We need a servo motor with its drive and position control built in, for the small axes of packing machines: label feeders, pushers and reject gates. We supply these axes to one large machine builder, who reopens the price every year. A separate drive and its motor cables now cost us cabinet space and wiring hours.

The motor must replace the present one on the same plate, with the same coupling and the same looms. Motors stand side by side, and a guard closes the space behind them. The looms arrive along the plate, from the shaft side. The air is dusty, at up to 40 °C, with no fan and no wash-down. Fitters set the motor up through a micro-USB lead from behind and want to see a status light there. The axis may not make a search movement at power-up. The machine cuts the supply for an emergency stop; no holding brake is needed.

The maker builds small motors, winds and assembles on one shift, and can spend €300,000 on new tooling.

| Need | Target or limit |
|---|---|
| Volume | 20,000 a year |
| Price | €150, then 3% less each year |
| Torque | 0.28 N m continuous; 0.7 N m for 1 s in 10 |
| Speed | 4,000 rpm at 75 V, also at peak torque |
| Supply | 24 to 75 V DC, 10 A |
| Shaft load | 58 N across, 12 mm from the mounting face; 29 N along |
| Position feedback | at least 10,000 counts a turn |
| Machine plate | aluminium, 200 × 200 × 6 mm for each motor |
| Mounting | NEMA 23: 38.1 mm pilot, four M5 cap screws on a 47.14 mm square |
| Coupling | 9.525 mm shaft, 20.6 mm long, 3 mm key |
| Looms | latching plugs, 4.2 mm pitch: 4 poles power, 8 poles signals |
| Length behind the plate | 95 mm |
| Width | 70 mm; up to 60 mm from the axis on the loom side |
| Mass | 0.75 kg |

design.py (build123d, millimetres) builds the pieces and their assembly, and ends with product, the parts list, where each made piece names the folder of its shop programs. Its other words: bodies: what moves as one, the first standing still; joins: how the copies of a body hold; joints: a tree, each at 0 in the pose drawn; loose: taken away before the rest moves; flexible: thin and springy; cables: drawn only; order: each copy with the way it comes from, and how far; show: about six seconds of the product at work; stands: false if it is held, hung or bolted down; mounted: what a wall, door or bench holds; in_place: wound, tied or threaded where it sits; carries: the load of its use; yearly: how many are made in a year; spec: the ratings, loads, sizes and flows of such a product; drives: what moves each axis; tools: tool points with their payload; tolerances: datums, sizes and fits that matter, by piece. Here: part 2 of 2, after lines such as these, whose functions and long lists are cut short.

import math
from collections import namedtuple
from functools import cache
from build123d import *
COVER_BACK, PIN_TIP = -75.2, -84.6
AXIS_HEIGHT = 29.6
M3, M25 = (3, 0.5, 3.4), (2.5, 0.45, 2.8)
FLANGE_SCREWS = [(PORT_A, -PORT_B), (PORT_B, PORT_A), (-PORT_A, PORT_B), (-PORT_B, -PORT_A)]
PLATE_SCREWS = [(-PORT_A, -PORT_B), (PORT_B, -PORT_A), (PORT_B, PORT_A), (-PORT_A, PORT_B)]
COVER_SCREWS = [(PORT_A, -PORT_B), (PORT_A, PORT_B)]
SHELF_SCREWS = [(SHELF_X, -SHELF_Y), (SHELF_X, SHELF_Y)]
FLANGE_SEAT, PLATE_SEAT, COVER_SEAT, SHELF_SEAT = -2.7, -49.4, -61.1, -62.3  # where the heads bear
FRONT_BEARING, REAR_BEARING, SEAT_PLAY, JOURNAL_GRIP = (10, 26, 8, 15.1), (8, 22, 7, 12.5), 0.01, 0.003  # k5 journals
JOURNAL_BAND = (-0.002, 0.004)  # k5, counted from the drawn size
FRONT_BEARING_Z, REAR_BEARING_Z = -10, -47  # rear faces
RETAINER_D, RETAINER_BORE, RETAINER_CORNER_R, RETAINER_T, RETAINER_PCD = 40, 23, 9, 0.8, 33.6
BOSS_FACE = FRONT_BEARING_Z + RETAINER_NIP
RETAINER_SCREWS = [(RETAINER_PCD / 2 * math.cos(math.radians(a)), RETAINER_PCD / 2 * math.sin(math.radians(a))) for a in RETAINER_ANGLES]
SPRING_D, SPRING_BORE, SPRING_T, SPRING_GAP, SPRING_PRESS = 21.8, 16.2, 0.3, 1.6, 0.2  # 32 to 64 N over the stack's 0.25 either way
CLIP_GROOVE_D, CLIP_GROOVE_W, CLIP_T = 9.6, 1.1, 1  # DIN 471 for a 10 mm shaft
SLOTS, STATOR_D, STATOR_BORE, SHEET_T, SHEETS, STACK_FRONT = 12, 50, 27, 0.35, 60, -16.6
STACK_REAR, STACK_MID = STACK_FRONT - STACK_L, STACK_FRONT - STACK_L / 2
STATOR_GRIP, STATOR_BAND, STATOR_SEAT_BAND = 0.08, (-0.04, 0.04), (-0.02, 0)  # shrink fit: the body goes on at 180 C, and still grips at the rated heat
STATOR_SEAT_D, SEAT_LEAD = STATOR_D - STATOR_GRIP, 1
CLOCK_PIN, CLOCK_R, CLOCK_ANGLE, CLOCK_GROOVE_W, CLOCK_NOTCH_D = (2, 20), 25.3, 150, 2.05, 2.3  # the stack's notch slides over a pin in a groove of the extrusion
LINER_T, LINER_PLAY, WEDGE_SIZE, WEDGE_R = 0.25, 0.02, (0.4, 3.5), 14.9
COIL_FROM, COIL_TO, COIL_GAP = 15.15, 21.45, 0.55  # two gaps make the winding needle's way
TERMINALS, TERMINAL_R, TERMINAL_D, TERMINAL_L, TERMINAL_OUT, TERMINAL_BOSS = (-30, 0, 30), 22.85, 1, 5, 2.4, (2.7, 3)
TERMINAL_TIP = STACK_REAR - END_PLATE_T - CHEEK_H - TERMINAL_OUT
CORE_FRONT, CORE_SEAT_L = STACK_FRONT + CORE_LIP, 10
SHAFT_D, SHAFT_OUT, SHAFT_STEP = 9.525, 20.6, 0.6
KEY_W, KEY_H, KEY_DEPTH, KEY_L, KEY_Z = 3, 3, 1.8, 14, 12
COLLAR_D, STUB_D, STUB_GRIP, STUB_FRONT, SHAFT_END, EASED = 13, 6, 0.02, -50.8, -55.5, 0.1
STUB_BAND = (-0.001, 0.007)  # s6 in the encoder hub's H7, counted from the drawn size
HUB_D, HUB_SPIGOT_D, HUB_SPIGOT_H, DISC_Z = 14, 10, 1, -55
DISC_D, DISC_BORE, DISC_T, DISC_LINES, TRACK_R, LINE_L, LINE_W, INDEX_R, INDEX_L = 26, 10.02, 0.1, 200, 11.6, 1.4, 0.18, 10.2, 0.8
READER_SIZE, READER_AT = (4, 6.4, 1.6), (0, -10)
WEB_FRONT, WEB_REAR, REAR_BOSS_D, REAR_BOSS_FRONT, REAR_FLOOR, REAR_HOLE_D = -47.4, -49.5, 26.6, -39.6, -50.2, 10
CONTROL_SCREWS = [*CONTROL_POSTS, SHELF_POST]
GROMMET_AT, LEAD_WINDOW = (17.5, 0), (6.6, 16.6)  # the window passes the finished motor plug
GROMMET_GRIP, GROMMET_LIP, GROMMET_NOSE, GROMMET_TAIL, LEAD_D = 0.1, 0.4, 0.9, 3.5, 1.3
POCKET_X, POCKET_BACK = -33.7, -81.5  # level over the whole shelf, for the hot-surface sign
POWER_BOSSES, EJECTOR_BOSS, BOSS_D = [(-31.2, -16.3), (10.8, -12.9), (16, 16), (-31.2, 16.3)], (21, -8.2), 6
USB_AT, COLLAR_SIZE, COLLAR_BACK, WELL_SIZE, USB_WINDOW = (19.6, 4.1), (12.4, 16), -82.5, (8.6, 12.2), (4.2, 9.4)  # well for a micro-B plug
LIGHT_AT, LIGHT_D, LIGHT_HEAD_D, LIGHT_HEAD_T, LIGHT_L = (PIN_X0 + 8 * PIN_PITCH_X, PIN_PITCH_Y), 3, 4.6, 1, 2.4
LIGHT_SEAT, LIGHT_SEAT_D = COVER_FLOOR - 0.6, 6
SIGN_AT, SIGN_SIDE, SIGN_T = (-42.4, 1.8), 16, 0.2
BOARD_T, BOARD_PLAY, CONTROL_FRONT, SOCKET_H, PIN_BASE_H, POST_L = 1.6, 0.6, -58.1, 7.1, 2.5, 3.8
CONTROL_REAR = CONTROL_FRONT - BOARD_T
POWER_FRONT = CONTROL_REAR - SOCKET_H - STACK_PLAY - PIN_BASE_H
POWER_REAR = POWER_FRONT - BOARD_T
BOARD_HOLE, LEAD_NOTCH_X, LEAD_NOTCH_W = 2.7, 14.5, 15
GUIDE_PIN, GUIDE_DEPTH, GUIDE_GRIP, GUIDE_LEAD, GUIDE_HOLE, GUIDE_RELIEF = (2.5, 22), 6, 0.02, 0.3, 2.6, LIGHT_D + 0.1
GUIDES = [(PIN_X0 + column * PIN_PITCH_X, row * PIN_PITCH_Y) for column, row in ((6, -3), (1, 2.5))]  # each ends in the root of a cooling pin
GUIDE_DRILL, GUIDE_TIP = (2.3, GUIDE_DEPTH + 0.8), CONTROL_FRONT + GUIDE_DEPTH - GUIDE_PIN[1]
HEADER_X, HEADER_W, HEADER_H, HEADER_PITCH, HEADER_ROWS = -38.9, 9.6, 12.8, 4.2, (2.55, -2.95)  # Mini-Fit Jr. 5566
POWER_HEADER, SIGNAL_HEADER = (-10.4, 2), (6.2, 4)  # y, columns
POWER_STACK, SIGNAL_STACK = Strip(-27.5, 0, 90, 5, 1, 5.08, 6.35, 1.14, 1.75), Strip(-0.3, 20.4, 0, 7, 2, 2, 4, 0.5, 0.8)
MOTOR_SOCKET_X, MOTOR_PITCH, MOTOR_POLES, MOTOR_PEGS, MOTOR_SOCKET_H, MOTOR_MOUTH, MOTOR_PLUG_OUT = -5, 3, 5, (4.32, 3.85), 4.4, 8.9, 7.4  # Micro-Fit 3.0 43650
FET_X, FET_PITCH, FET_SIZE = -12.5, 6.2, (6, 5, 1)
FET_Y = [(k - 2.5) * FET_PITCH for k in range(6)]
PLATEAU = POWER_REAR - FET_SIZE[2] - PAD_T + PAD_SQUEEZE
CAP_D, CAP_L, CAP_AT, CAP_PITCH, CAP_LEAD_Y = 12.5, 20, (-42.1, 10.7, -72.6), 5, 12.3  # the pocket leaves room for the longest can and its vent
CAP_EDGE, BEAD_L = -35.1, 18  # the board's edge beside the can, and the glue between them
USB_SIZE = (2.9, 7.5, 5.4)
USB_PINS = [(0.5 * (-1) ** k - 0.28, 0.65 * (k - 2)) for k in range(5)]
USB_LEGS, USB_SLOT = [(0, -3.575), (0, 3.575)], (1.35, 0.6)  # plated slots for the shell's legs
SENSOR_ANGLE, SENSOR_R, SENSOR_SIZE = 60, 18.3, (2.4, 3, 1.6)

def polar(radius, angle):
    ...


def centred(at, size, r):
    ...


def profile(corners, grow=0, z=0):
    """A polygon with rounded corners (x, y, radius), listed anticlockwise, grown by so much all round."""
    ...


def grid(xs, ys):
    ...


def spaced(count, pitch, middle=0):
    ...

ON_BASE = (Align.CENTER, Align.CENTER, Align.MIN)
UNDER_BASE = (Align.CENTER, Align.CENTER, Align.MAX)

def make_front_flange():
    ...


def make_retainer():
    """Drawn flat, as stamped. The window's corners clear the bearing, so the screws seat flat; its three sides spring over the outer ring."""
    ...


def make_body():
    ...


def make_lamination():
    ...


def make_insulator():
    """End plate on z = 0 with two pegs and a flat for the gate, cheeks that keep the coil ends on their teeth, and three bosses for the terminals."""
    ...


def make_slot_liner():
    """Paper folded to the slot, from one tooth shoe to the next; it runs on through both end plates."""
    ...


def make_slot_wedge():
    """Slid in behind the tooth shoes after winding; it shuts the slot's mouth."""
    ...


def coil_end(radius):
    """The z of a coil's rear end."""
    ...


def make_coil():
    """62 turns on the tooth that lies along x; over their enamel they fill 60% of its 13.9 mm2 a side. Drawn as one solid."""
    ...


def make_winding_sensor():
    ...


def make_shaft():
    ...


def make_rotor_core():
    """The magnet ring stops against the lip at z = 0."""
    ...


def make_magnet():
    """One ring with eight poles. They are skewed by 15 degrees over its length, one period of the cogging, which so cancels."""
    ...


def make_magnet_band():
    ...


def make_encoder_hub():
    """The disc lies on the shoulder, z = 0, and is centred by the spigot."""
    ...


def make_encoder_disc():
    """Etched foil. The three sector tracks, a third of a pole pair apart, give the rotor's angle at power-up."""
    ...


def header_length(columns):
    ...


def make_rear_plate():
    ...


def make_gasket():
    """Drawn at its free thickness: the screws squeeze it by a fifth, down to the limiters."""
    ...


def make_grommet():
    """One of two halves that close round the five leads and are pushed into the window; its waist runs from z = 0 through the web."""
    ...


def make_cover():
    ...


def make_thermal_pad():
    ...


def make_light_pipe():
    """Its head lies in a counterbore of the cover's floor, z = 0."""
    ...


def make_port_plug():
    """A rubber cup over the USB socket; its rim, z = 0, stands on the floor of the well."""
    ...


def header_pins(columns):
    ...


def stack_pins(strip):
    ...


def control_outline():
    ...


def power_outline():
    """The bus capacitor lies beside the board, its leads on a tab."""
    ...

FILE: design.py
def make_control_board():
    with BuildPart() as board:
        extrude(control_outline(), amount=BOARD_T, dir=(0, 0, 1))
        with Locations(*CONTROL_SCREWS):
            Hole(BOARD_HOLE / 2)
        with Locations(*GUIDES):
            Hole(GUIDE_HOLE / 2)
        for y, columns in (POWER_HEADER, SIGNAL_HEADER):
            with Locations((HEADER_X, y)), Locations(*header_pins(columns)):
                Hole(1.4 / 2)
        for strip in (POWER_STACK, SIGNAL_STACK):
            with Locations(Location((strip.x, strip.y), strip.turn)), Locations(*stack_pins(strip)):
                Hole(strip.hole / 2)
        with Locations(*grid([MOTOR_SOCKET_X], spaced(MOTOR_POLES, MOTOR_PITCH))):
            Hole(1 / 2)
        with Locations(*grid([MOTOR_SOCKET_X + MOTOR_PEGS[0]], spaced(2, 2 * MOTOR_PEGS[1]))):
            Hole(3 / 2)
    return board.part


def make_power_board():
    with BuildPart() as board:
        extrude(power_outline(), amount=BOARD_T, dir=(0, 0, 1))
        with Locations(*POWER_BOSSES):
            Hole(BOARD_HOLE / 2)
        with Locations(*GUIDES):
            Hole(GUIDE_HOLE / 2)
        for strip in (POWER_STACK, SIGNAL_STACK):
            with Locations(Location((strip.x, strip.y), strip.turn)), Locations(*stack_pins(strip)):
                Hole(strip.hole / 2)
        with Locations(*grid(spaced(2, CAP_PITCH, CAP_AT[0]), [CAP_LEAD_Y])):
            Hole(0.8 / 2)
        with BuildSketch(), Locations(USB_AT):
            with Locations(*USB_PINS):
                Circle(0.44 / 2)
            with Locations(*USB_LEGS):
                SlotOverall(*USB_SLOT)
        extrude(amount=BOARD_T, mode=Mode.SUBTRACT)
    return board.part


# ======================================================================= Bought parts
def make_ring(bearing, outer):
    """One ring of a ball bearing; the balls are drawn as a bead of the outer ring that runs in the inner ring's raceway."""
    inside, outside = (bearing[3] + 0.6, bearing[1]) if outer else (bearing[0], bearing[3])
    with BuildPart() as ring:
        Cylinder(outside / 2, bearing[2], align=ON_BASE)
        Hole(inside / 2)
        chamfer(ring.edges().filter_by(GeomType.CIRCLE).group_by(SortBy.RADIUS)[-1 if outer else 0], 0.3)
        with Locations((0, 0, bearing[2] / 2)):
            Torus(bearing[3] / 2 + 0.6, 1.2 if outer else 1.22, mode=Mode.ADD if outer else Mode.SUBTRACT)
    return ring.part


def make_screw(screw, length, head_d, head_h, side_h, top_d, key=None):
    """A button head screw with a socket for its key, or a pan head screw with a cross recess; the head bears on z = 0."""
    r = screw[0] / 2
    with BuildPart() as part:
        with BuildSketch(Plane.XZ):
            with BuildLine():
                Polyline((top_d / 2, head_h), (0, head_h), (0, -length), (r - 0.3, -length), (r, 0.3 - length), (r, 0), (head_d / 2, 0), (head_d / 2, side_h))
                RadiusArc((head_d / 2, side_h), (top_d / 2, head_h), -head_d * 0.45)
            make_face()
        revolve(axis=Axis.Z)
        with BuildSketch(Plane.XY.offset(head_h)):
            if key:
                RegularPolygon(key / 2, 6, major_radius=False)
            else:
                with PolarLocations(0, 2, angular_range=180):
                    Rectangle(screw[0], screw[0] / 4)
        extrude(amount=-0.6 * head_h, mode=Mode.SUBTRACT)
    return part.part


def make_pan_screw(length):
    return make_screw(M3, length, 5.6, 2.4, 1.1, 3.2)


def make_button_screw(length):
    return make_screw(M3, length, 5.7, 1.65, 0.3, 2.5, 2)


def make_small_screw():
    return make_screw(M25, 5, 4.7, 1.4, 0.2, 1.9, 1.5)


def make_circlip():
    with BuildPart() as clip:
        with BuildSketch():
            with Locations((-0.4, 0)):
                Circle(CLIP_GROOVE_D / 2 + 1.4)
            with Locations(*grid([6.2], spaced(2, 3.8))):
                Circle(1.5)
                Circle(0.7, mode=Mode.SUBTRACT)
            Circle(CLIP_GROOVE_D / 2, mode=Mode.SUBTRACT)
            Rectangle(9, 1.2, align=(Align.MIN, Align.CENTER), mode=Mode.SUBTRACT)
        extrude(amount=CLIP_T)
    return clip.part


def make_wave_spring():
    """Three waves, drawn a little higher than their gap and not at their free height."""
    swing, steps = (SPRING_GAP + SPRING_PRESS - SPRING_T) / 2, 36

    def rim(d, lift):
        turns = [2 * math.pi * k / steps for k in range(steps)]
        return Edge.make_spline([Vector(d / 2 * math.cos(t), d / 2 * math.sin(t), lift + swing * math.cos(3 * t)) for t in turns],
                                periodic=True, parameters=list(range(steps + 1)))

    rims = [rim(SPRING_BORE, -SPRING_T / 2), rim(SPRING_D, -SPRING_T / 2), rim(SPRING_D, SPRING_T / 2), rim(SPRING_BORE, SPRING_T / 2)]
    with BuildPart() as spring:
        add(Solid(Shell([Face.make_surface_from_curves(a, b) for a, b in zip(rims, rims[1:] + rims[:1])])).fix())
    return spring.part


def make_pin(d, length):
    """A parallel pin from z = 0 upward, chamfered at both ends."""
    with BuildPart() as pin:
        Cylinder(d / 2, length, align=ON_BASE)
        chamfer(pin.edges().filter_by(GeomType.CIRCLE), d / 10)
    return pin.part


def make_key():
    """Round-ended, drawn in its place in the shaft."""
    with BuildPart() as key:
        with BuildSketch(Plane.XZ.offset(SHAFT_D / 2 - KEY_DEPTH)), Locations((0, KEY_Z)):
            SlotOverall(KEY_L, KEY_W, rotation=90)
        extrude(amount=KEY_H)
    return key.part


def make_heat_sign():
    """A self-adhesive triangle; its glued face is z = 0."""
    with BuildPart() as sign:
        extrude(profile([(*polar(SIGN_SIDE / math.sqrt(3), angle), 1) for angle in (30, 150, 270)]), amount=SIGN_T, dir=(0, 0, -1))
    return sign.part


def make_header(columns):
    """Mini-Fit Jr. vertical header on z = 0, its latch ramp toward -x."""
    with BuildPart() as header:
        Box(HEADER_W, header_length(columns), HEADER_H, align=ON_BASE)
        with Locations((0, 0, HEADER_H)), GridLocations(HEADER_PITCH, HEADER_PITCH, 2, columns):
            Box(3.7, 3.7, 10, align=UNDER_BASE, mode=Mode.SUBTRACT)
        with Locations((0, 0, HEADER_H - 10)), GridLocations(HEADER_PITCH, HEADER_PITCH, 2, columns):
            Box(1.1, 1.1, 7, align=ON_BASE)
        with BuildSketch(Plane.XZ), Locations((-HEADER_W / 2, HEADER_H)):
            Polygon((0, -2.8), (-1.4, -5.4), (-1.4, -6.2), (0, -6.2), align=None)
        extrude(amount=1.7, both=True)
        with Locations(*header_pins(columns)):
            Cylinder(0.6, 3.5, align=UNDER_BASE)
    return header.part


def make_stack_socket(strip):
    """Hangs under the control board, z = 0; each mouth has a funnel."""
    with BuildPart() as socket:
        Box(strip.columns * strip.pitch, strip.width, SOCKET_H, align=UNDER_BASE)
        with Locations((0, 0, -SOCKET_H)), Locations(*stack_pins(strip)):
            Box(strip.pin + 0.1, strip.pin + 0.1, 6.3, align=ON_BASE, mode=Mode.SUBTRACT)
        chamfer([edge for mouth in socket.faces().sort_by(Axis.Z)[0].inner_wires() for edge in mouth.edges()], 0.4)
        with Locations(*stack_pins(strip)):
            Box(strip.pin, strip.pin, 2.6, align=ON_BASE)
    return socket.part


def make_stack_header(strip):
    """Stands on the power board, z = 0."""
    with BuildPart() as header:
        Box(strip.columns * strip.pitch, strip.width, PIN_BASE_H, align=ON_BASE)
        with Locations((0, 0, -2.6)), Locations(*stack_pins(strip)):
            Box(strip.pin, strip.pin, 2.6 + PIN_BASE_H + POST_L, align=ON_BASE)
        chamfer(header.edges().group_by(Axis.Z)[-1], strip.pin / 4)
    return header.part


def make_motor_socket():
    """Micro-Fit right-angle header under the control board, z = 0; its pins stand on x = 0 and its mouth faces +x."""
    width = (MOTOR_POLES - 1) * MOTOR_PITCH + 6.65
    with BuildPart() as socket:
        with Locations((-1, 0, 0)):
            Box(MOTOR_MOUTH + 1, width, MOTOR_SOCKET_H, align=(Align.MIN, Align.CENTER, Align.MAX))
        with Locations(*[(MOTOR_MOUTH, y, -MOTOR_SOCKET_H / 2) for y in spaced(MOTOR_POLES, MOTOR_PITCH)]):
            Box(6.8, 2.6, 2.6, align=(Align.MAX, Align.CENTER, Align.CENTER), mode=Mode.SUBTRACT)
        with BuildSketch(Plane.XZ), Locations((MOTOR_MOUTH, -MOTOR_SOCKET_H)):
            Polygon((-0.6, 0), (-2.8, 0), (-2.8, -0.8), (-2.2, -0.8), align=None)
        extrude(amount=1, both=True)
        with Locations(*grid([0], spaced(MOTOR_POLES, MOTOR_PITCH))):
            Box(0.64, 0.64, 2.8, align=ON_BASE)
        with Locations(*grid([MOTOR_PEGS[0]], spaced(2, 2 * MOTOR_PEGS[1]))):
            Cylinder(1.45, 2.8, align=ON_BASE)
    return socket.part


def make_motor_plug():
    """Its shoulder meets the socket's mouth on x = 0; the leads leave toward +x."""
    with BuildPart() as plug:
        Box(MOTOR_PLUG_OUT, MOTOR_POLES * MOTOR_PITCH + 0.85, 4, align=(Align.MIN, Align.CENTER, Align.CENTER))
        with Locations(*grid([0], spaced(MOTOR_POLES, MOTOR_PITCH))):
            Box(6.6, 2.5, 2.5, align=(Align.MAX, Align.CENTER, Align.CENTER))
        with BuildSketch(Plane.XZ), Locations((0, -MOTOR_SOCKET_H / 2)):
            Polygon((6.5, 0.3), (5, 0.3), (5, -0.9), (-2.85, -0.9), (-2.85, -0.2), (-3.5, -0.2), (-4.6, -1.2), (-4.6, -1.7), (6.5, -1.7), align=None)
        extrude(amount=1.7, both=True)
    return plug.part


def make_reader():
    with BuildPart() as reader:
        Box(*READER_SIZE, align=ON_BASE)
        with Locations(*[(0, y, READER_SIZE[2]) for y in spaced(2, 2.4)]):
            Cylinder(0.8, 0.2, align=UNDER_BASE, mode=Mode.SUBTRACT)
    return reader.part


def make_mosfet():
    with BuildPart() as fet:
        Box(*FET_SIZE, align=UNDER_BASE)
    return fet.part


def make_bus_capacitor():
    """Lies along -y from its rubber bung; the leads are bent up through the board."""
    reach, rise = CAP_LEAD_Y - CAP_AT[1], POWER_FRONT + 1 - CAP_AT[2]
    with BuildPart() as capacitor:
        with BuildSketch(Plane.XZ):
            Circle(CAP_D / 2)
        extrude(amount=CAP_L)
        fillet(capacitor.edges().filter_by(GeomType.CIRCLE), 0.8)
        for x in spaced(2, CAP_PITCH):
            with BuildLine() as lead:
                FilletPolyline((x, 0, 0), (x, reach, 0), (x, reach, rise), radius=0.7)
            with BuildSketch(Plane.XZ), Locations((x, 0)):
                Circle(0.3)
            sweep(path=lead.line)
    return capacitor.part


def make_capacitor_glue():
    """A bead between the can, whose axis is y, and the board's edge, so that shaking doesn't break the leads."""
    with BuildPart() as bead:
        with BuildSketch(Plane.XZ):
            with Locations((0, POWER_REAR - CAP_AT[2])):
                Rectangle(CAP_EDGE - CAP_AT[0], BOARD_T, align=(Align.MIN, Align.MIN))
            Circle(CAP_D / 2, mode=Mode.SUBTRACT)
        extrude(amount=BEAD_L / 2, both=True)
    return bead.part


def make_usb_socket():
    """Upright micro-B receptacle under the power board, z = 0."""
    with BuildPart() as socket:
        extrude(profile(centred((0, 0), USB_SIZE, 0.6)), amount=USB_SIZE[2], dir=(0, 0, -1))
        extrude(profile(centred((0, 0), (1.85, 6.9), 0.4), z=-USB_SIZE[2]), amount=3.5, dir=(0, 0, 1), mode=Mode.SUBTRACT)
        with Locations((-0.3, 0, 3.5 - USB_SIZE[2])):
            Box(0.6, 5, 2.7, align=UNDER_BASE)
    return socket.part


# ======================================================================= Assembly
LYING = Location((0, 0, AXIS_HEIGHT), (-90, 0, 0))


def at(x=0, y=0, z=0, turn=0, flip=False):
    """A place in the motor's frame; flip turns a piece's +z to the rear."""
    return LYING * Pos(x, y, z) * Rot(0, 0, turn) * Rot(180 if flip else 0, 0, 0)


def point(x, y, z):
    return [round(x, 3), round(z, 3), round(AXIS_HEIGHT - y, 3)]


def way(x, y, z):
    return [round(x, 4), round(z, 4), round(-y, 4)]


if __name__ == "__main__":
    lamination, insulator, coil, mosfet = make_lamination(), make_insulator(), make_coil(), make_mosfet()
    liner, wedge, terminal, guide = make_slot_liner(), make_slot_wedge(), make_pin(TERMINAL_D, TERMINAL_L), make_pin(*GUIDE_PIN)
    flange_screw, plate_screw, cover_screw, shelf_screw = make_pan_screw(12), make_pan_screw(8), make_button_screw(20), make_button_screw(14)
    small_screw = make_small_screw()
    coil_slope = math.degrees(math.pi / SLOTS)
    assembly = Compound(children=[
        at() * make_body(),  # Body-1
        at() * make_front_flange(),  # Front flange-1
        at() * make_rear_plate(),  # Rear plate-1
        at() * make_gasket(),  # Gasket-1
        at() * make_cover(),  # Cover-1
        *[at(*p, FLANGE_SEAT) * flange_screw for p in FLANGE_SCREWS],  # Flange screw
        *[at(*p, PLATE_SEAT, flip=True) * plate_screw for p in PLATE_SCREWS],  # Plate screw
        *[at(*p, COVER_SEAT, flip=True) * cover_screw for p in COVER_SCREWS],  # Cover screw
        *[at(*p, SHELF_SEAT, flip=True) * shelf_screw for p in SHELF_SCREWS],  # Shelf screw
        *[at(z=STACK_FRONT - (k + 1) * SHEET_T) * lamination for k in range(SHEETS)],  # Lamination
        at(z=STACK_FRONT) * insulator,  # Slot insulator-1
        at(z=STACK_REAR, flip=True) * insulator,  # Slot insulator-2
        *[at(z=STACK_MID, turn=360 / SLOTS * k) * coil for k in range(SLOTS)],  # Coil
        *[at(z=STACK_MID, turn=360 / SLOTS * k) * liner for k in range(SLOTS)],  # Slot liner
        *[at(z=STACK_MID, turn=360 / SLOTS * (k + 0.5)) * Pos(WEDGE_R, 0, 0) * wedge for k in range(SLOTS)],  # Slot wedge
        *[at(*polar(TERMINAL_R, angle), TERMINAL_TIP) * terminal for angle in TERMINALS],  # Winding terminal
        at(*polar(CLOCK_R, CLOCK_ANGLE), STACK_MID - CLOCK_PIN[1] / 2) * make_pin(*CLOCK_PIN),  # Stator pin-1
        at(turn=SENSOR_ANGLE) * Pos(SENSOR_R, 0, coil_end(SENSOR_R)) * Rot(0, coil_slope, 0) * make_winding_sensor(),  # Winding thermistor-1
        at() * make_shaft(),  # Shaft-1
        at() * make_key(),  # Key-1
        at(z=CORE_FRONT) * make_rotor_core(),  # Rotor core-1
        at(z=STACK_FRONT) * make_magnet(),  # Magnet-1
        at(z=STACK_FRONT) * make_magnet_band(),  # Magnet band-1
        at(z=FRONT_BEARING_Z) * make_ring(FRONT_BEARING, False),  # Front bearing inner-1
        at(z=FRONT_BEARING_Z) * make_ring(FRONT_BEARING, True),  # Front bearing outer-1
        at(z=REAR_BEARING_Z) * make_ring(REAR_BEARING, False),  # Rear bearing inner-1
        at(z=REAR_BEARING_Z) * make_ring(REAR_BEARING, True),  # Rear bearing outer-1
        at(z=FRONT_BEARING_Z + FRONT_BEARING[2]) * make_circlip(),  # Circlip-1
        at(z=BOSS_FACE - RETAINER_T) * make_retainer(),  # Bearing retainer-1
        *[at(*p, BOSS_FACE - RETAINER_T, flip=True) * small_screw for p in RETAINER_SCREWS],  # Retainer screw
        at(z=REAR_BEARING_Z - SPRING_GAP / 2) * make_wave_spring(),  # Wave spring-1
        *[at(*GROMMET_AT, WEB_REAR, turn) * make_grommet() for turn in (0, 180)],  # Grommet
        *[at(*p, GUIDE_TIP) * guide for p in GUIDES],  # Guide pin
        at(z=DISC_Z) * make_encoder_hub(),  # Encoder hub-1
        at(z=DISC_Z - DISC_T) * make_encoder_disc(),  # Encoder disc-1
        at(z=CONTROL_REAR) * make_control_board(),  # Control board-1
        at(*READER_AT, CONTROL_FRONT) * make_reader(),  # Encoder head-1
        at(HEADER_X, POWER_HEADER[0], CONTROL_FRONT) * make_header(POWER_HEADER[1]),  # Power header-1
        at(HEADER_X, SIGNAL_HEADER[0], CONTROL_FRONT) * make_header(SIGNAL_HEADER[1]),  # Signal header-1
        at(POWER_STACK.x, POWER_STACK.y, CONTROL_REAR, POWER_STACK.turn) * make_stack_socket(POWER_STACK),  # Power stack socket-1
        at(SIGNAL_STACK.x, SIGNAL_STACK.y, CONTROL_REAR, SIGNAL_STACK.turn) * make_stack_socket(SIGNAL_STACK),  # Signal stack socket-1
        at(MOTOR_SOCKET_X, 0, CONTROL_REAR) * make_motor_socket(),  # Motor socket-1
        at(MOTOR_SOCKET_X + MOTOR_MOUTH, 0, CONTROL_REAR - MOTOR_SOCKET_H / 2) * make_motor_plug(),  # Motor plug-1
        *[at(*p, CONTROL_REAR, flip=True) * small_screw for p in CONTROL_SCREWS],  # Control board screw
        at(z=POWER_REAR) * make_power_board(),  # Power board-1
        at(POWER_STACK.x, POWER_STACK.y, POWER_FRONT, POWER_STACK.turn) * make_stack_header(POWER_STACK),  # Power stack header-1
        at(SIGNAL_STACK.x, SIGNAL_STACK.y, POWER_FRONT, SIGNAL_STACK.turn) * make_stack_header(SIGNAL_STACK),  # Signal stack header-1
        *[at(FET_X, y, POWER_REAR) * mosfet for y in FET_Y],  # MOSFET
        at(*CAP_AT) * make_bus_capacitor(),  # Bus capacitor-1
        at(CAP_AT[0], CAP_AT[1] - CAP_L / 2, CAP_AT[2]) * make_capacitor_glue(),  # Capacitor glue-1
        at(*USB_AT, POWER_REAR) * make_usb_socket(),  # USB socket-1
        *[at(*p, POWER_FRONT) * small_screw for p in POWER_BOSSES],  # Power board screw
        at(FET_X, 0, PLATEAU) * make_thermal_pad(),  # Thermal pad-1
        at(*LIGHT_AT, LIGHT_SEAT) * make_light_pipe(),  # Light pipe-1
        at(*USB_AT, COVER_BACK) * make_port_plug(),  # Port plug-1
        at(*SIGN_AT, POCKET_BACK) * make_heat_sign(),  # Heat sign-1
    ])


def copies(name, count):
    return [f"{name}-{k + 1}" for k in range(count)]


def cable(d, finish, stops):
    return {"d": d, "finish": finish, "through": [["housing", point(*p), way(*w)] for p, w in stops]}


def lead(colour, pole, *start):
    """A lead from the stator through its groove of the grommet into the motor plug; its loop lies away from the disc and lets the plug come off."""
    x, y = GROMMET_AT[0], spaced(MOTOR_POLES, MOTOR_PITCH)[pole]
    plug = MOTOR_SOCKET_X + MOTOR_MOUTH + MOTOR_PLUG_OUT, y, CONTROL_REAR - MOTOR_SOCKET_H / 2
    return cable(LEAD_D, colour, [*start, ((x, y, WEB_FRONT + GROMMET_NOSE), (0, 0, -1)), ((x, y, WEB_REAR - GROMMET_TAIL), (0, 0, -1)),
                                  ((x + 2.5, y * 0.9, plug[2] + 2), (0, 0, -1)), ((x - 1.5, y, plug[2] - 1.4), (-1, 0, 0)), (plug, (-1, 0, 0))])


def on_coil(angle, radius=18.3, above=0.0):
    return *polar(radius, angle), coil_end(radius) - above


def on_terminal(phase, down):
    return *polar(TERMINAL_R, TERMINALS[phase % 3]), TERMINAL_TIP + down


def along(angle, sense=1):
    return *polar(sense, angle + 90), 0


def phase_lead(colour, phase):
    """Soldered to its terminal, over the winding wire's wraps."""
    start = on_terminal(phase, 0.8)
    heading = Vector(GROMMET_AT[0] - start[0], spaced(MOTOR_POLES, MOTOR_PITCH)[phase] - start[1]).normalized()
    return lead(colour, phase, (start, tuple(heading)))


def sensor_lead(pole, side):
    return lead("yellow plastic", pole, (on_coil(SENSOR_ANGLE - 4, SENSOR_R + 0.7 * side, 0.8), along(SENSOR_ANGLE, -1)))


def crossover(phase, start, end):
    """The winding wire's stops from one angle to another, in an arc over the coil ends; each phase has its own radius."""
    radius, count = COIL_FROM + 1 + 1.3 * phase, max(round((end - start) / 20), 2)
    angles = [start + (end - start) * k / count for k in range(count + 1)]
    return [(on_coil(angle, radius, 0.2 if angle in (start, end) else 1.6), along(angle)) for angle in angles]


def winding(phase):
    """One wire runs from the phase's terminal over its four coils to the terminal of the next phase: a delta."""
    coils = [TERMINALS[phase] + 90 * k for k in range(4)]
    closing = coils[-1] + (TERMINALS[(phase + 1) % 3] - coils[-1]) % 360
    inward = *polar(-1, coils[0]), 0
    first = [(on_terminal(phase, TERMINAL_OUT - 0.4), inward), (on_coil(coils[0], COIL_TO - 2, 0.2), inward)]
    last = [*crossover(phase, coils[-1], closing)[:-1], (on_terminal(phase + 1, TERMINAL_OUT - 0.8), along(closing - 45))]
    return [cable(0.4, "copper", stops) for stops in (first, *(crossover(phase, *pair) for pair in zip(coils, coils[1:])), last)]


FRONT, REAR, OUTWARD = way(0, 0, 1), way(0, 0, -1), way(1, 0, 0)
LAMINATIONS, COILS, MOSFETS = copies("Lamination", SHEETS), copies("Coil", SLOTS), copies("MOSFET", len(FET_Y))
LINERS, WEDGES, TERMINAL_PINS = copies("Slot liner", SLOTS), copies("Slot wedge", SLOTS), copies("Winding terminal", len(TERMINALS))
CONTROL_FRONT_PARTS, CONTROL_REAR_PARTS = ["Encoder head-1", "Power header-1", "Signal header-1"], ["Power stack socket-1", "Signal stack socket-1", "Motor socket-1"]

POWER_FRONT_PARTS, POWER_REAR_PARTS = ["Power stack header-1", "Signal stack header-1"], [*MOSFETS, "Bus capacitor-1", "USB socket-1"]
CAST, SCREW = "#969694 cast aluminium", "blackened steel"

product = {
    "name": "Integrated brushless servo motor, NEMA 23, 24 to 75 V",
    "yearly": 20000,
    "pieces": {
        "Body": {"folder": "body", "material": "aluminium 6063-T6", "finish": "#101012 anodised"},
        "Front flange": {"folder": "front_flange", "material": "aluminium A380", "finish": CAST},
        "Rear plate": {"folder": "rear_plate", "material": "aluminium A380", "finish": CAST},
        "Cover": {"folder": "cover", "material": "aluminium A380", "finish": CAST},
        "Gasket": {"folder": "gasket", "material": "rubber NBR", "finish": "black rubber"},
        "Grommet": {"folder": "grommet", "material": "silicone", "finish": "black rubber"},
        "Lamination": {"folder": "lamination", "material": "electrical steel M270-35A", "finish": "steel"},
        "Slot insulator": {"folder": "slot_insulator", "material": "PPS-GF40", "finish": "black plastic"},
        "Shaft": {"folder": "shaft", "material": "stainless steel 303", "finish": "stainless steel"},
        "Rotor core": {"folder": "rotor_core", "material": "steel C45", "finish": "steel"},
        "Bearing retainer": {"folder": "bearing_retainer", "material": "stainless spring steel 301", "finish": "stainless steel", "flexible": True},
        "Encoder hub": {"folder": "encoder_hub", "material": "aluminium 6061-T6", "finish": "aluminium"},
        "Control board": {"folder": "control_board", "material": "FR4", "finish": "green plastic"},
        "Power board": {"folder": "power_board", "material": "FR4", "finish": "green plastic"},
        "Thermal pad": {"folder": "thermal_pad", "material": "silicone", "finish": "#8fa3b8 rubber"},
        "Light pipe": {"folder": "light_pipe", "material": "PC", "finish": "clear"},
        "Port plug": {"folder": "port_plug", "material": "silicone", "finish": "grey rubber"},
        "Flange screw": {"bought": "ISO7045 M3x12", "finish": SCREW},
        "Plate screw": {"bought": "ISO7045 M3x8", "finish": SCREW},
        "Cover screw": {"bought": "ISO7380 M3x20", "finish": SCREW},
        "Shelf screw": {"bought": "ISO7380 M3x14", "finish": SCREW},
        "Retainer screw": {"bought": "ISO7380 M2.5x5"},
        "Control board screw": {"bought": "ISO7380 M2.5x5"},
        "Power board screw": {"bought": "ISO7380 M2.5x5"},
        "Front bearing inner": {"bought": "BEARING 6000"},
        "Front bearing outer": {"bought": "BEARING 6000"},
        "Rear bearing inner": {"bought": "BEARING 608"},
        "Rear bearing outer": {"bought": "BEARING 608"},
        "Key": {"bought": "parallel key DIN 6885 A 3 x 3 x 14", "material": "steel C45", "finish": "steel", "grams": 0.9},
        "Circlip": {"bought": "circlip DIN 471 10 x 1", "material": "spring steel", "finish": SCREW, "grams": 0.4, "flexible": True},
        "Wave spring": {"bought": "wave spring for a 22 mm bore, 21.8 x 16.2 x 0.3, three waves, free height 2.35, 48 N at 1.6", "material": "spring steel", "finish": "steel", "grams": 0.4, "flexible": True},
        "Stator pin": {"bought": "ISO2338 2x20"},
        "Guide pin": {"bought": "ISO2338 2.5x22"},
        "Coil": {"bought": "enamelled copper wire 0.375 mm, grade 1, class 180, 62 turns", "material": "copper", "finish": "copper", "grams": 3.8},
        "Slot liner": {"bought": "aramid slot paper 0.25 mm, class 180, cut and creased", "material": "aramid", "finish": "#e8dfc0 plastic", "grams": 0.1},
        "Slot wedge": {"bought": "aramid slot wedge 0.4 x 3.5, class 180", "material": "aramid", "finish": "#e8dfc0 plastic", "grams": 0.03},
        "Winding terminal": {"bought": "knurled solder pin 1 x 5, tinned brass", "material": "brass", "finish": "nickel", "grams": 0.03},
        "Magnet": {"bought": "NdFeB radial ring magnet N38SH, 25.6 x 20.7 x 21, 8 poles, magnetised with 15 degrees of skew", "material": "neodymium", "finish": "nickel", "grams": 28},
        "Magnet band": {"bought": "aramid yarn in epoxy, 0.2 mm layer", "material": "aramid", "finish": "#c9a227 plastic", "grams": 0.4},
        "Winding thermistor": {"bought": "NTC thermistor 10k, epoxy bead with leads", "material": "epoxy", "finish": "black plastic", "grams": 0.1},
        "Encoder disc": {"bought": "photo-etched reflective code disc 26 x 10 x 0.1, 200 lines, index, commutation tracks for 8 poles", "material": "stainless steel 304", "finish": "stainless steel", "grams": 0.3},
        "Encoder head": {"bought": "reflective optical encoder head for the 26 mm disc: sine, cosine, index and commutation U V W, 3.3 V", "material": "epoxy", "finish": "black plastic", "grams": 0.1},
        "Power header": {"bought": "Mini-Fit Jr. header 5566, 2 x 2, 600 V 9 A a pin", "material": "PA6", "finish": "black plastic", "grams": 1.4},
        "Signal header": {"bought": "Mini-Fit Jr. header 5566, 2 x 4, 600 V 9 A a pin", "material": "PA6", "finish": "black plastic", "grams": 2.7},
        "Power stack socket": {"bought": "power socket strip 1 x 5, 5.08 mm, 7.1 high, 15 A a pin", "material": "PA6", "finish": "black plastic", "grams": 1.5},
        "Signal stack socket": {"bought": "socket strip 2 x 7, 2 mm, 7.1 high, 2 A a pin", "material": "PA6", "finish": "black plastic", "grams": 0.7},
        "Power stack header": {"bought": "power pin header HPM-05-05, 1 x 5, 5.08 mm, 3.81 posts, 15 A a pin", "material": "PA6", "finish": "black plastic", "grams": 1.2},
        "Signal stack header": {"bought": "pin header 2 x 7, 2 mm, 3.8 posts, 2 A a pin", "material": "PA6", "finish": "black plastic", "grams": 0.5},
        "Motor socket": {"bought": "Micro-Fit 3.0 header 43650, 5 poles, right angle, 8.5 A a pin", "material": "PA6", "finish": "black plastic", "grams": 1.2},
        "Motor plug": {"bought": "Micro-Fit 3.0 latching plug 43645, 5 poles, 8.5 A a pin", "material": "PA6", "finish": "white plastic", "grams": 1},
        "MOSFET": {"bought": "MOSFET BSC070N10NS5, 100 V 7 milliohm, 0.2 W", "material": "epoxy", "finish": "black plastic", "grams": 0.1},
        "Bus capacitor": {"bought": "low-impedance electrolytic capacitor 150 uF 100 V, 12.5 x 20, 1.75 A ripple for 10,000 h at 105 C", "material": "aluminium", "finish": "#1c2a55 plastic", "grams": 3.8},
        "Capacitor glue": {"bought": "neutral-cure silicone adhesive, a bead", "material": "silicone", "finish": "white rubber", "grams": 0.1},
        "USB socket": {"bought": "USB micro-B socket, upright", "material": "stainless steel 304", "finish": "stainless steel", "grams": 0.3},
        "Heat sign": {"bought": "hot-surface sign ISO 7010 W017, 16 mm triangle, self-adhesive printed film, for 100 C", "material": "PC", "finish": "yellow plastic", "grams": 0.1},
    },
    "bodies": {
        "housing": ["Body-1"],
        "rotor": ["Shaft-1", "Key-1", "Rotor core-1", "Magnet-1", "Magnet band-1", "Front bearing inner-1", "Rear bearing inner-1", "Circlip-1", "Encoder hub-1", "Encoder disc-1"],
        "port plug": ["Port plug-1"],
    },
    "joins": [
        *[[a, b, "glue"] for a, b in zip(LAMINATIONS, LAMINATIONS[1:])],
        *[[sheet, "Body-1", "press"] for sheet in LAMINATIONS],  # shrunk
        ["Stator pin-1", "Body-1", "glue"],
        *[[pin, "Slot insulator-2", "press"] for pin in TERMINAL_PINS],
        *[[coil, insulator, "glue"] for coil in COILS for insulator in copies("Slot insulator", 2)],  # impregnating varnish
        ["Slot insulator-1", LAMINATIONS[0], "glue"], ["Slot insulator-2", LAMINATIONS[-1], "glue"],  # the same varnish
        *[[paper, coil, "glue"] for papers in (LINERS, WEDGES) for paper, coil in zip(papers, COILS)],  # the same varnish
        ["Winding thermistor-1", COILS[SENSOR_ANGLE * SLOTS // 360], "glue"],
        ["Rotor core-1", "Shaft-1", "press"], ["Front bearing inner-1", "Shaft-1", "press"], ["Rear bearing inner-1", "Shaft-1", "press"],
        ["Magnet-1", "Rotor core-1", "glue"], ["Magnet-1", "Magnet band-1", "glue"],  # toughened epoxy, cured at 80 C so that the hot core doesn't burst the ring
        *[[pin, "Rear plate-1", "press"] for pin in copies("Guide pin", 2)],
        ["Key-1", "Shaft-1", "press"], ["Encoder hub-1", "Shaft-1", "press"], ["Encoder disc-1", "Encoder hub-1", "glue"],
        *[[part, "Control board-1", "solder"] for part in CONTROL_FRONT_PARTS + CONTROL_REAR_PARTS],
        *[[part, "Power board-1", "solder"] for part in POWER_FRONT_PARTS + POWER_REAR_PARTS],
        ["Capacitor glue-1", "Bus capacitor-1", "glue"], ["Capacitor glue-1", "Power board-1", "glue"],
        ["Motor plug-1", "Motor socket-1", "snap"],
        ["Thermal pad-1", "Cover-1", "glue"], ["Light pipe-1", "Cover-1", "glue"], ["Heat sign-1", "Cover-1", "glue"],
    ],
    "joints": [
        {"name": "shaft", "type": "hinge", "on": "housing", "moves": "rotor", "at": point(0, 0, 0), "axis": FRONT},
        # The rubber plug sticks in its well and is pulled out by hand for the USB lead.
        {"name": "port plug", "type": "slide", "on": "housing", "moves": "port plug", "at": point(*USB_AT, COVER_BACK), "axis": REAR, "range": [0, 12], "loose": True},
    ],
    # 248 turns a phase in delta give 0.095 N m/A cold and 0.087 with the magnets at 105 C: 3.2 A for the rated torque and 8.1 A for the peak,
    # under a limit of 8.5 A. The back EMF is 46 V at 4,000 rpm, and the peak torque at that speed needs 61 V. Torque ripple is 2%.
    # Hot, a phase has 3.3 ohms: 17 W at the rated torque, and the iron loses 3 W at full speed. The rating holds at 40 C on an aluminium plate
    # of 200 x 200 x 6, with the case near 75 C. Beside the thermistor, the firmware limits each phase's RMS current, also at a standstill.
    "drives": [{"joint": "shaft", "by": ["Coil-1", "Magnet-1"], "rated": 0.28, "peak": 0.7, "speed": 24000, "brake": False}],
    "tools": [{"on": "Shaft-1", "at": point(0, 0, KEY_Z), "payload_kg": 5.9}],
    # Rails
    #   Bus, 24 to 75 V, 10 A: power header > control board > power stack > bridge and bus capacitor on the power board.
    #     Plugged live at 75 V, the bus capacitor damps it to 93 V at most.
    #   Gate supply, 12 V, 0.1 A: step-down converter on the power board; a regulator makes 3.3 V, 20 mA from it for the current amplifiers.
    #   Logic, 5 V, 0.15 A: step-down converter on the control board; a regulator makes 3.3 V, 0.1 A from it for the processor and encoder head.
    # Motor: three half-bridges (100 V, drivers 200 V) > power stack > motor socket > three 20 AWG leads > winding terminals, 8.5 A at most.
    #   At the rated torque the bridge draws 1.4 A RMS of ripple from the bus capacitor.
    # Winding thermistor: two leads in the same plug, to an analogue input. Encoder head: soldered to the control board, to analogue and logic inputs.
    #   The angles from the commutation tracks and the index to the magnet's poles are measured and stored at the final test.
    # Enable, inputs A and B and the status output: signal header, through optocouplers; those of A and B pass 5 Mbit/s. There is no brake, fan or
    # stop button: taking enable away trips the timer's break input and turns the bridge off; an emergency stop cuts the bus outside.
    # Braking: from 80 V on the bus the drive returns no more, and burns the energy in the winding, up to 115 W; the surge diode holds 5 A under 100 V.
    # The supply has the fuse, and the keyed plug keeps its poles. The screws bond castings and body, which are earthed through the mounting face.
    "cables": [
        phase_lead("red plastic", 0), phase_lead("white plastic", 1), phase_lead("black plastic", 2), sensor_lead(3, -1), sensor_lead(4, 1),
        *winding(0), *winding(1), *winding(2),
    ],
    "order": [
        {"group": "stack", "steps": [
            {"put": [LAMINATIONS[0]]},
            *[{"put": [sheet], "from": REAR, "travel": 1} for sheet in LAMINATIONS[1:]]]},
        {"group": "stator", "steps": [
            {"put": ["@stack"]},
            {"put": ["Slot insulator-1"], "from": FRONT, "travel": 15},
            {"put": ["Slot insulator-2"], "from": REAR, "travel": 15},
            {"put": TERMINAL_PINS, "from": REAR, "travel": 10},
            {"put": LINERS, "from": REAR, "travel": 30},
            *[{"put": [coil], "in_place": "wound"} for coil in COILS],
            {"put": WEDGES, "from": FRONT, "travel": 30},
            {"put": ["Winding thermistor-1"], "from": REAR, "travel": 10}]},
        {"group": "rotor", "steps": [
            {"put": ["Shaft-1"]},
            {"put": ["Rotor core-1"], "from": REAR, "travel": 45},
            {"put": ["Magnet-1"], "from": REAR, "travel": 45},
            {"put": ["Magnet band-1"], "in_place": "wound"},
            {"put": ["Rear bearing inner-1", "Rear bearing outer-1"], "from": REAR, "travel": 20}]},
        {"group": "front end", "steps": [
            {"put": ["Front flange-1"]},
            {"put": ["Front bearing inner-1", "Front bearing outer-1"], "from": REAR, "travel": 15},
            {"put": ["Bearing retainer-1"], "from": REAR, "travel": 10},
            {"put": copies("Retainer screw", 3), "from": REAR, "travel": 10},
            {"put": ["@rotor"], "from": REAR, "travel": 40},
            {"put": ["Circlip-1"], "from": FRONT, "travel": 30},
            {"put": ["Key-1"], "from": way(0, -1, 0), "travel": 5}]},
        {"group": "rear end", "steps": [
            {"put": ["Rear plate-1"]},
            {"put": copies("Guide pin", 2), "from": REAR, "travel": 15},
            {"put": ["Wave spring-1"], "from": FRONT, "travel": 15}]},
        {"group": "grommet", "steps": [
            {"put": ["Grommet-2"]},
            {"put": ["Grommet-1"], "from": OUTWARD, "travel": 5}]},
        {"group": "code wheel", "steps": [
            {"put": ["Encoder hub-1"]},
            {"put": ["Encoder disc-1"], "from": REAR, "travel": 5}]},
        {"group": "control", "steps": [
            {"put": ["Control board-1"]},
            {"put": CONTROL_FRONT_PARTS, "from": FRONT, "travel": 10},
            {"put": CONTROL_REAR_PARTS, "from": REAR, "travel": 10}]},
        {"group": "power", "steps": [
            {"put": ["Power board-1"]},
            {"put": POWER_REAR_PARTS, "from": REAR, "travel": 15},
            {"put": POWER_FRONT_PARTS, "from": FRONT, "travel": 10},
            {"put": ["Capacitor glue-1"], "in_place": "poured"}]},
        {"group": "drive cover", "steps": [
            {"put": ["Cover-1"]},
            {"put": ["Light pipe-1", "Thermal pad-1"], "from": FRONT, "travel": 30},
            {"put": ["@power"], "from": FRONT, "travel": 30},
            {"put": copies("Power board screw", 4), "from": FRONT, "travel": 25}]},
        {"put": ["Body-1"]},
        {"put": ["Stator pin-1"], "from": way(*polar(-1, CLOCK_ANGLE), 0), "travel": 5},
        {"put": ["@stator"], "from": REAR, "travel": 40},
        {"put": ["@front end"], "from": FRONT, "travel": 55},
        {"put": copies("Flange screw", 4), "from": FRONT, "travel": 15},
        # The stator comes with its leads and plug on; the plug passes the plate's window, and the grommet is closed round the leads behind it.
        {"put": ["@rear end"], "from": REAR, "travel": 25},
        {"put": copies("Plate screw", 4), "from": REAR, "travel": 20},
        {"put": ["@grommet"], "from": REAR, "travel": 15},
        {"put": ["@code wheel"], "from": REAR, "travel": 15},
        {"put": ["Gasket-1"], "from": REAR, "travel": 25},
        {"put": ["@control"], "from": REAR, "travel": 32},
        {"put": copies("Control board screw", len(CONTROL_SCREWS)), "from": REAR, "travel": 15},
        {"put": ["Motor plug-1"], "from": OUTWARD, "travel": 10},
        {"put": ["@drive cover"], "from": REAR, "travel": 30},
        {"put": copies("Cover screw", 2) + copies("Shelf screw", 2), "from": REAR, "travel": 45},
        {"put": ["Port plug-1"], "from": REAR, "travel": 12},
        {"put": ["Heat sign-1"], "from": REAR, "travel": 10},
    ],
    "show": [{"move": {"shaft": 90}, "seconds": 0.7}, {"move": {"shaft": 270}, "seconds": 0.9}, {"light": True, "seconds": 0.3},
             {"move": {"shaft": 1440}, "seconds": 2.4, "steady": True}, {"move": {"shaft": 0}, "seconds": 2}],
    # The two faces of the stator's shrink fit, and the shaft's seats for both bearings and the encoder hub
    "tolerances": {"Lamination": {"features": [{"at": [STATOR_D / 2, 0, SHEET_T / 2], "size": list(STATOR_BAND)}]},
                   "Body": {"features": [{"at": [STATOR_SEAT_D / 2, 0, STACK_MID], "size": list(STATOR_SEAT_BAND)}]},
                   "Shaft": {"features": [*[{"at": [(bearing[0] + JOURNAL_GRIP) / 2, 0, z + bearing[2] / 2], "size": list(JOURNAL_BAND)}
                                            for bearing, z in ((FRONT_BEARING, FRONT_BEARING_Z), (REAR_BEARING, REAR_BEARING_Z))],
                                          {"at": [(STUB_D + STUB_GRIP) / 2, 0, (STUB_FRONT + SHAFT_END) / 2], "size": list(STUB_BAND)}]}},
    "stands": False,
    "mounted": ["Front flange-1"],
    "carries": [{"on": ["Shaft-1"], "newtons": 58}],
    "spec": {"grams": 650, "volts": 75, "watts": 300, "mates": [["Front flange-1", "NEMA 23"]],
             "loads": [{"joint": "shaft", "newton_metres": 0.7}, {"on": "Shaft-1", "newtons": 29, "way": REAR, "at": point(0, 0, SHAFT_OUT)}]},
}
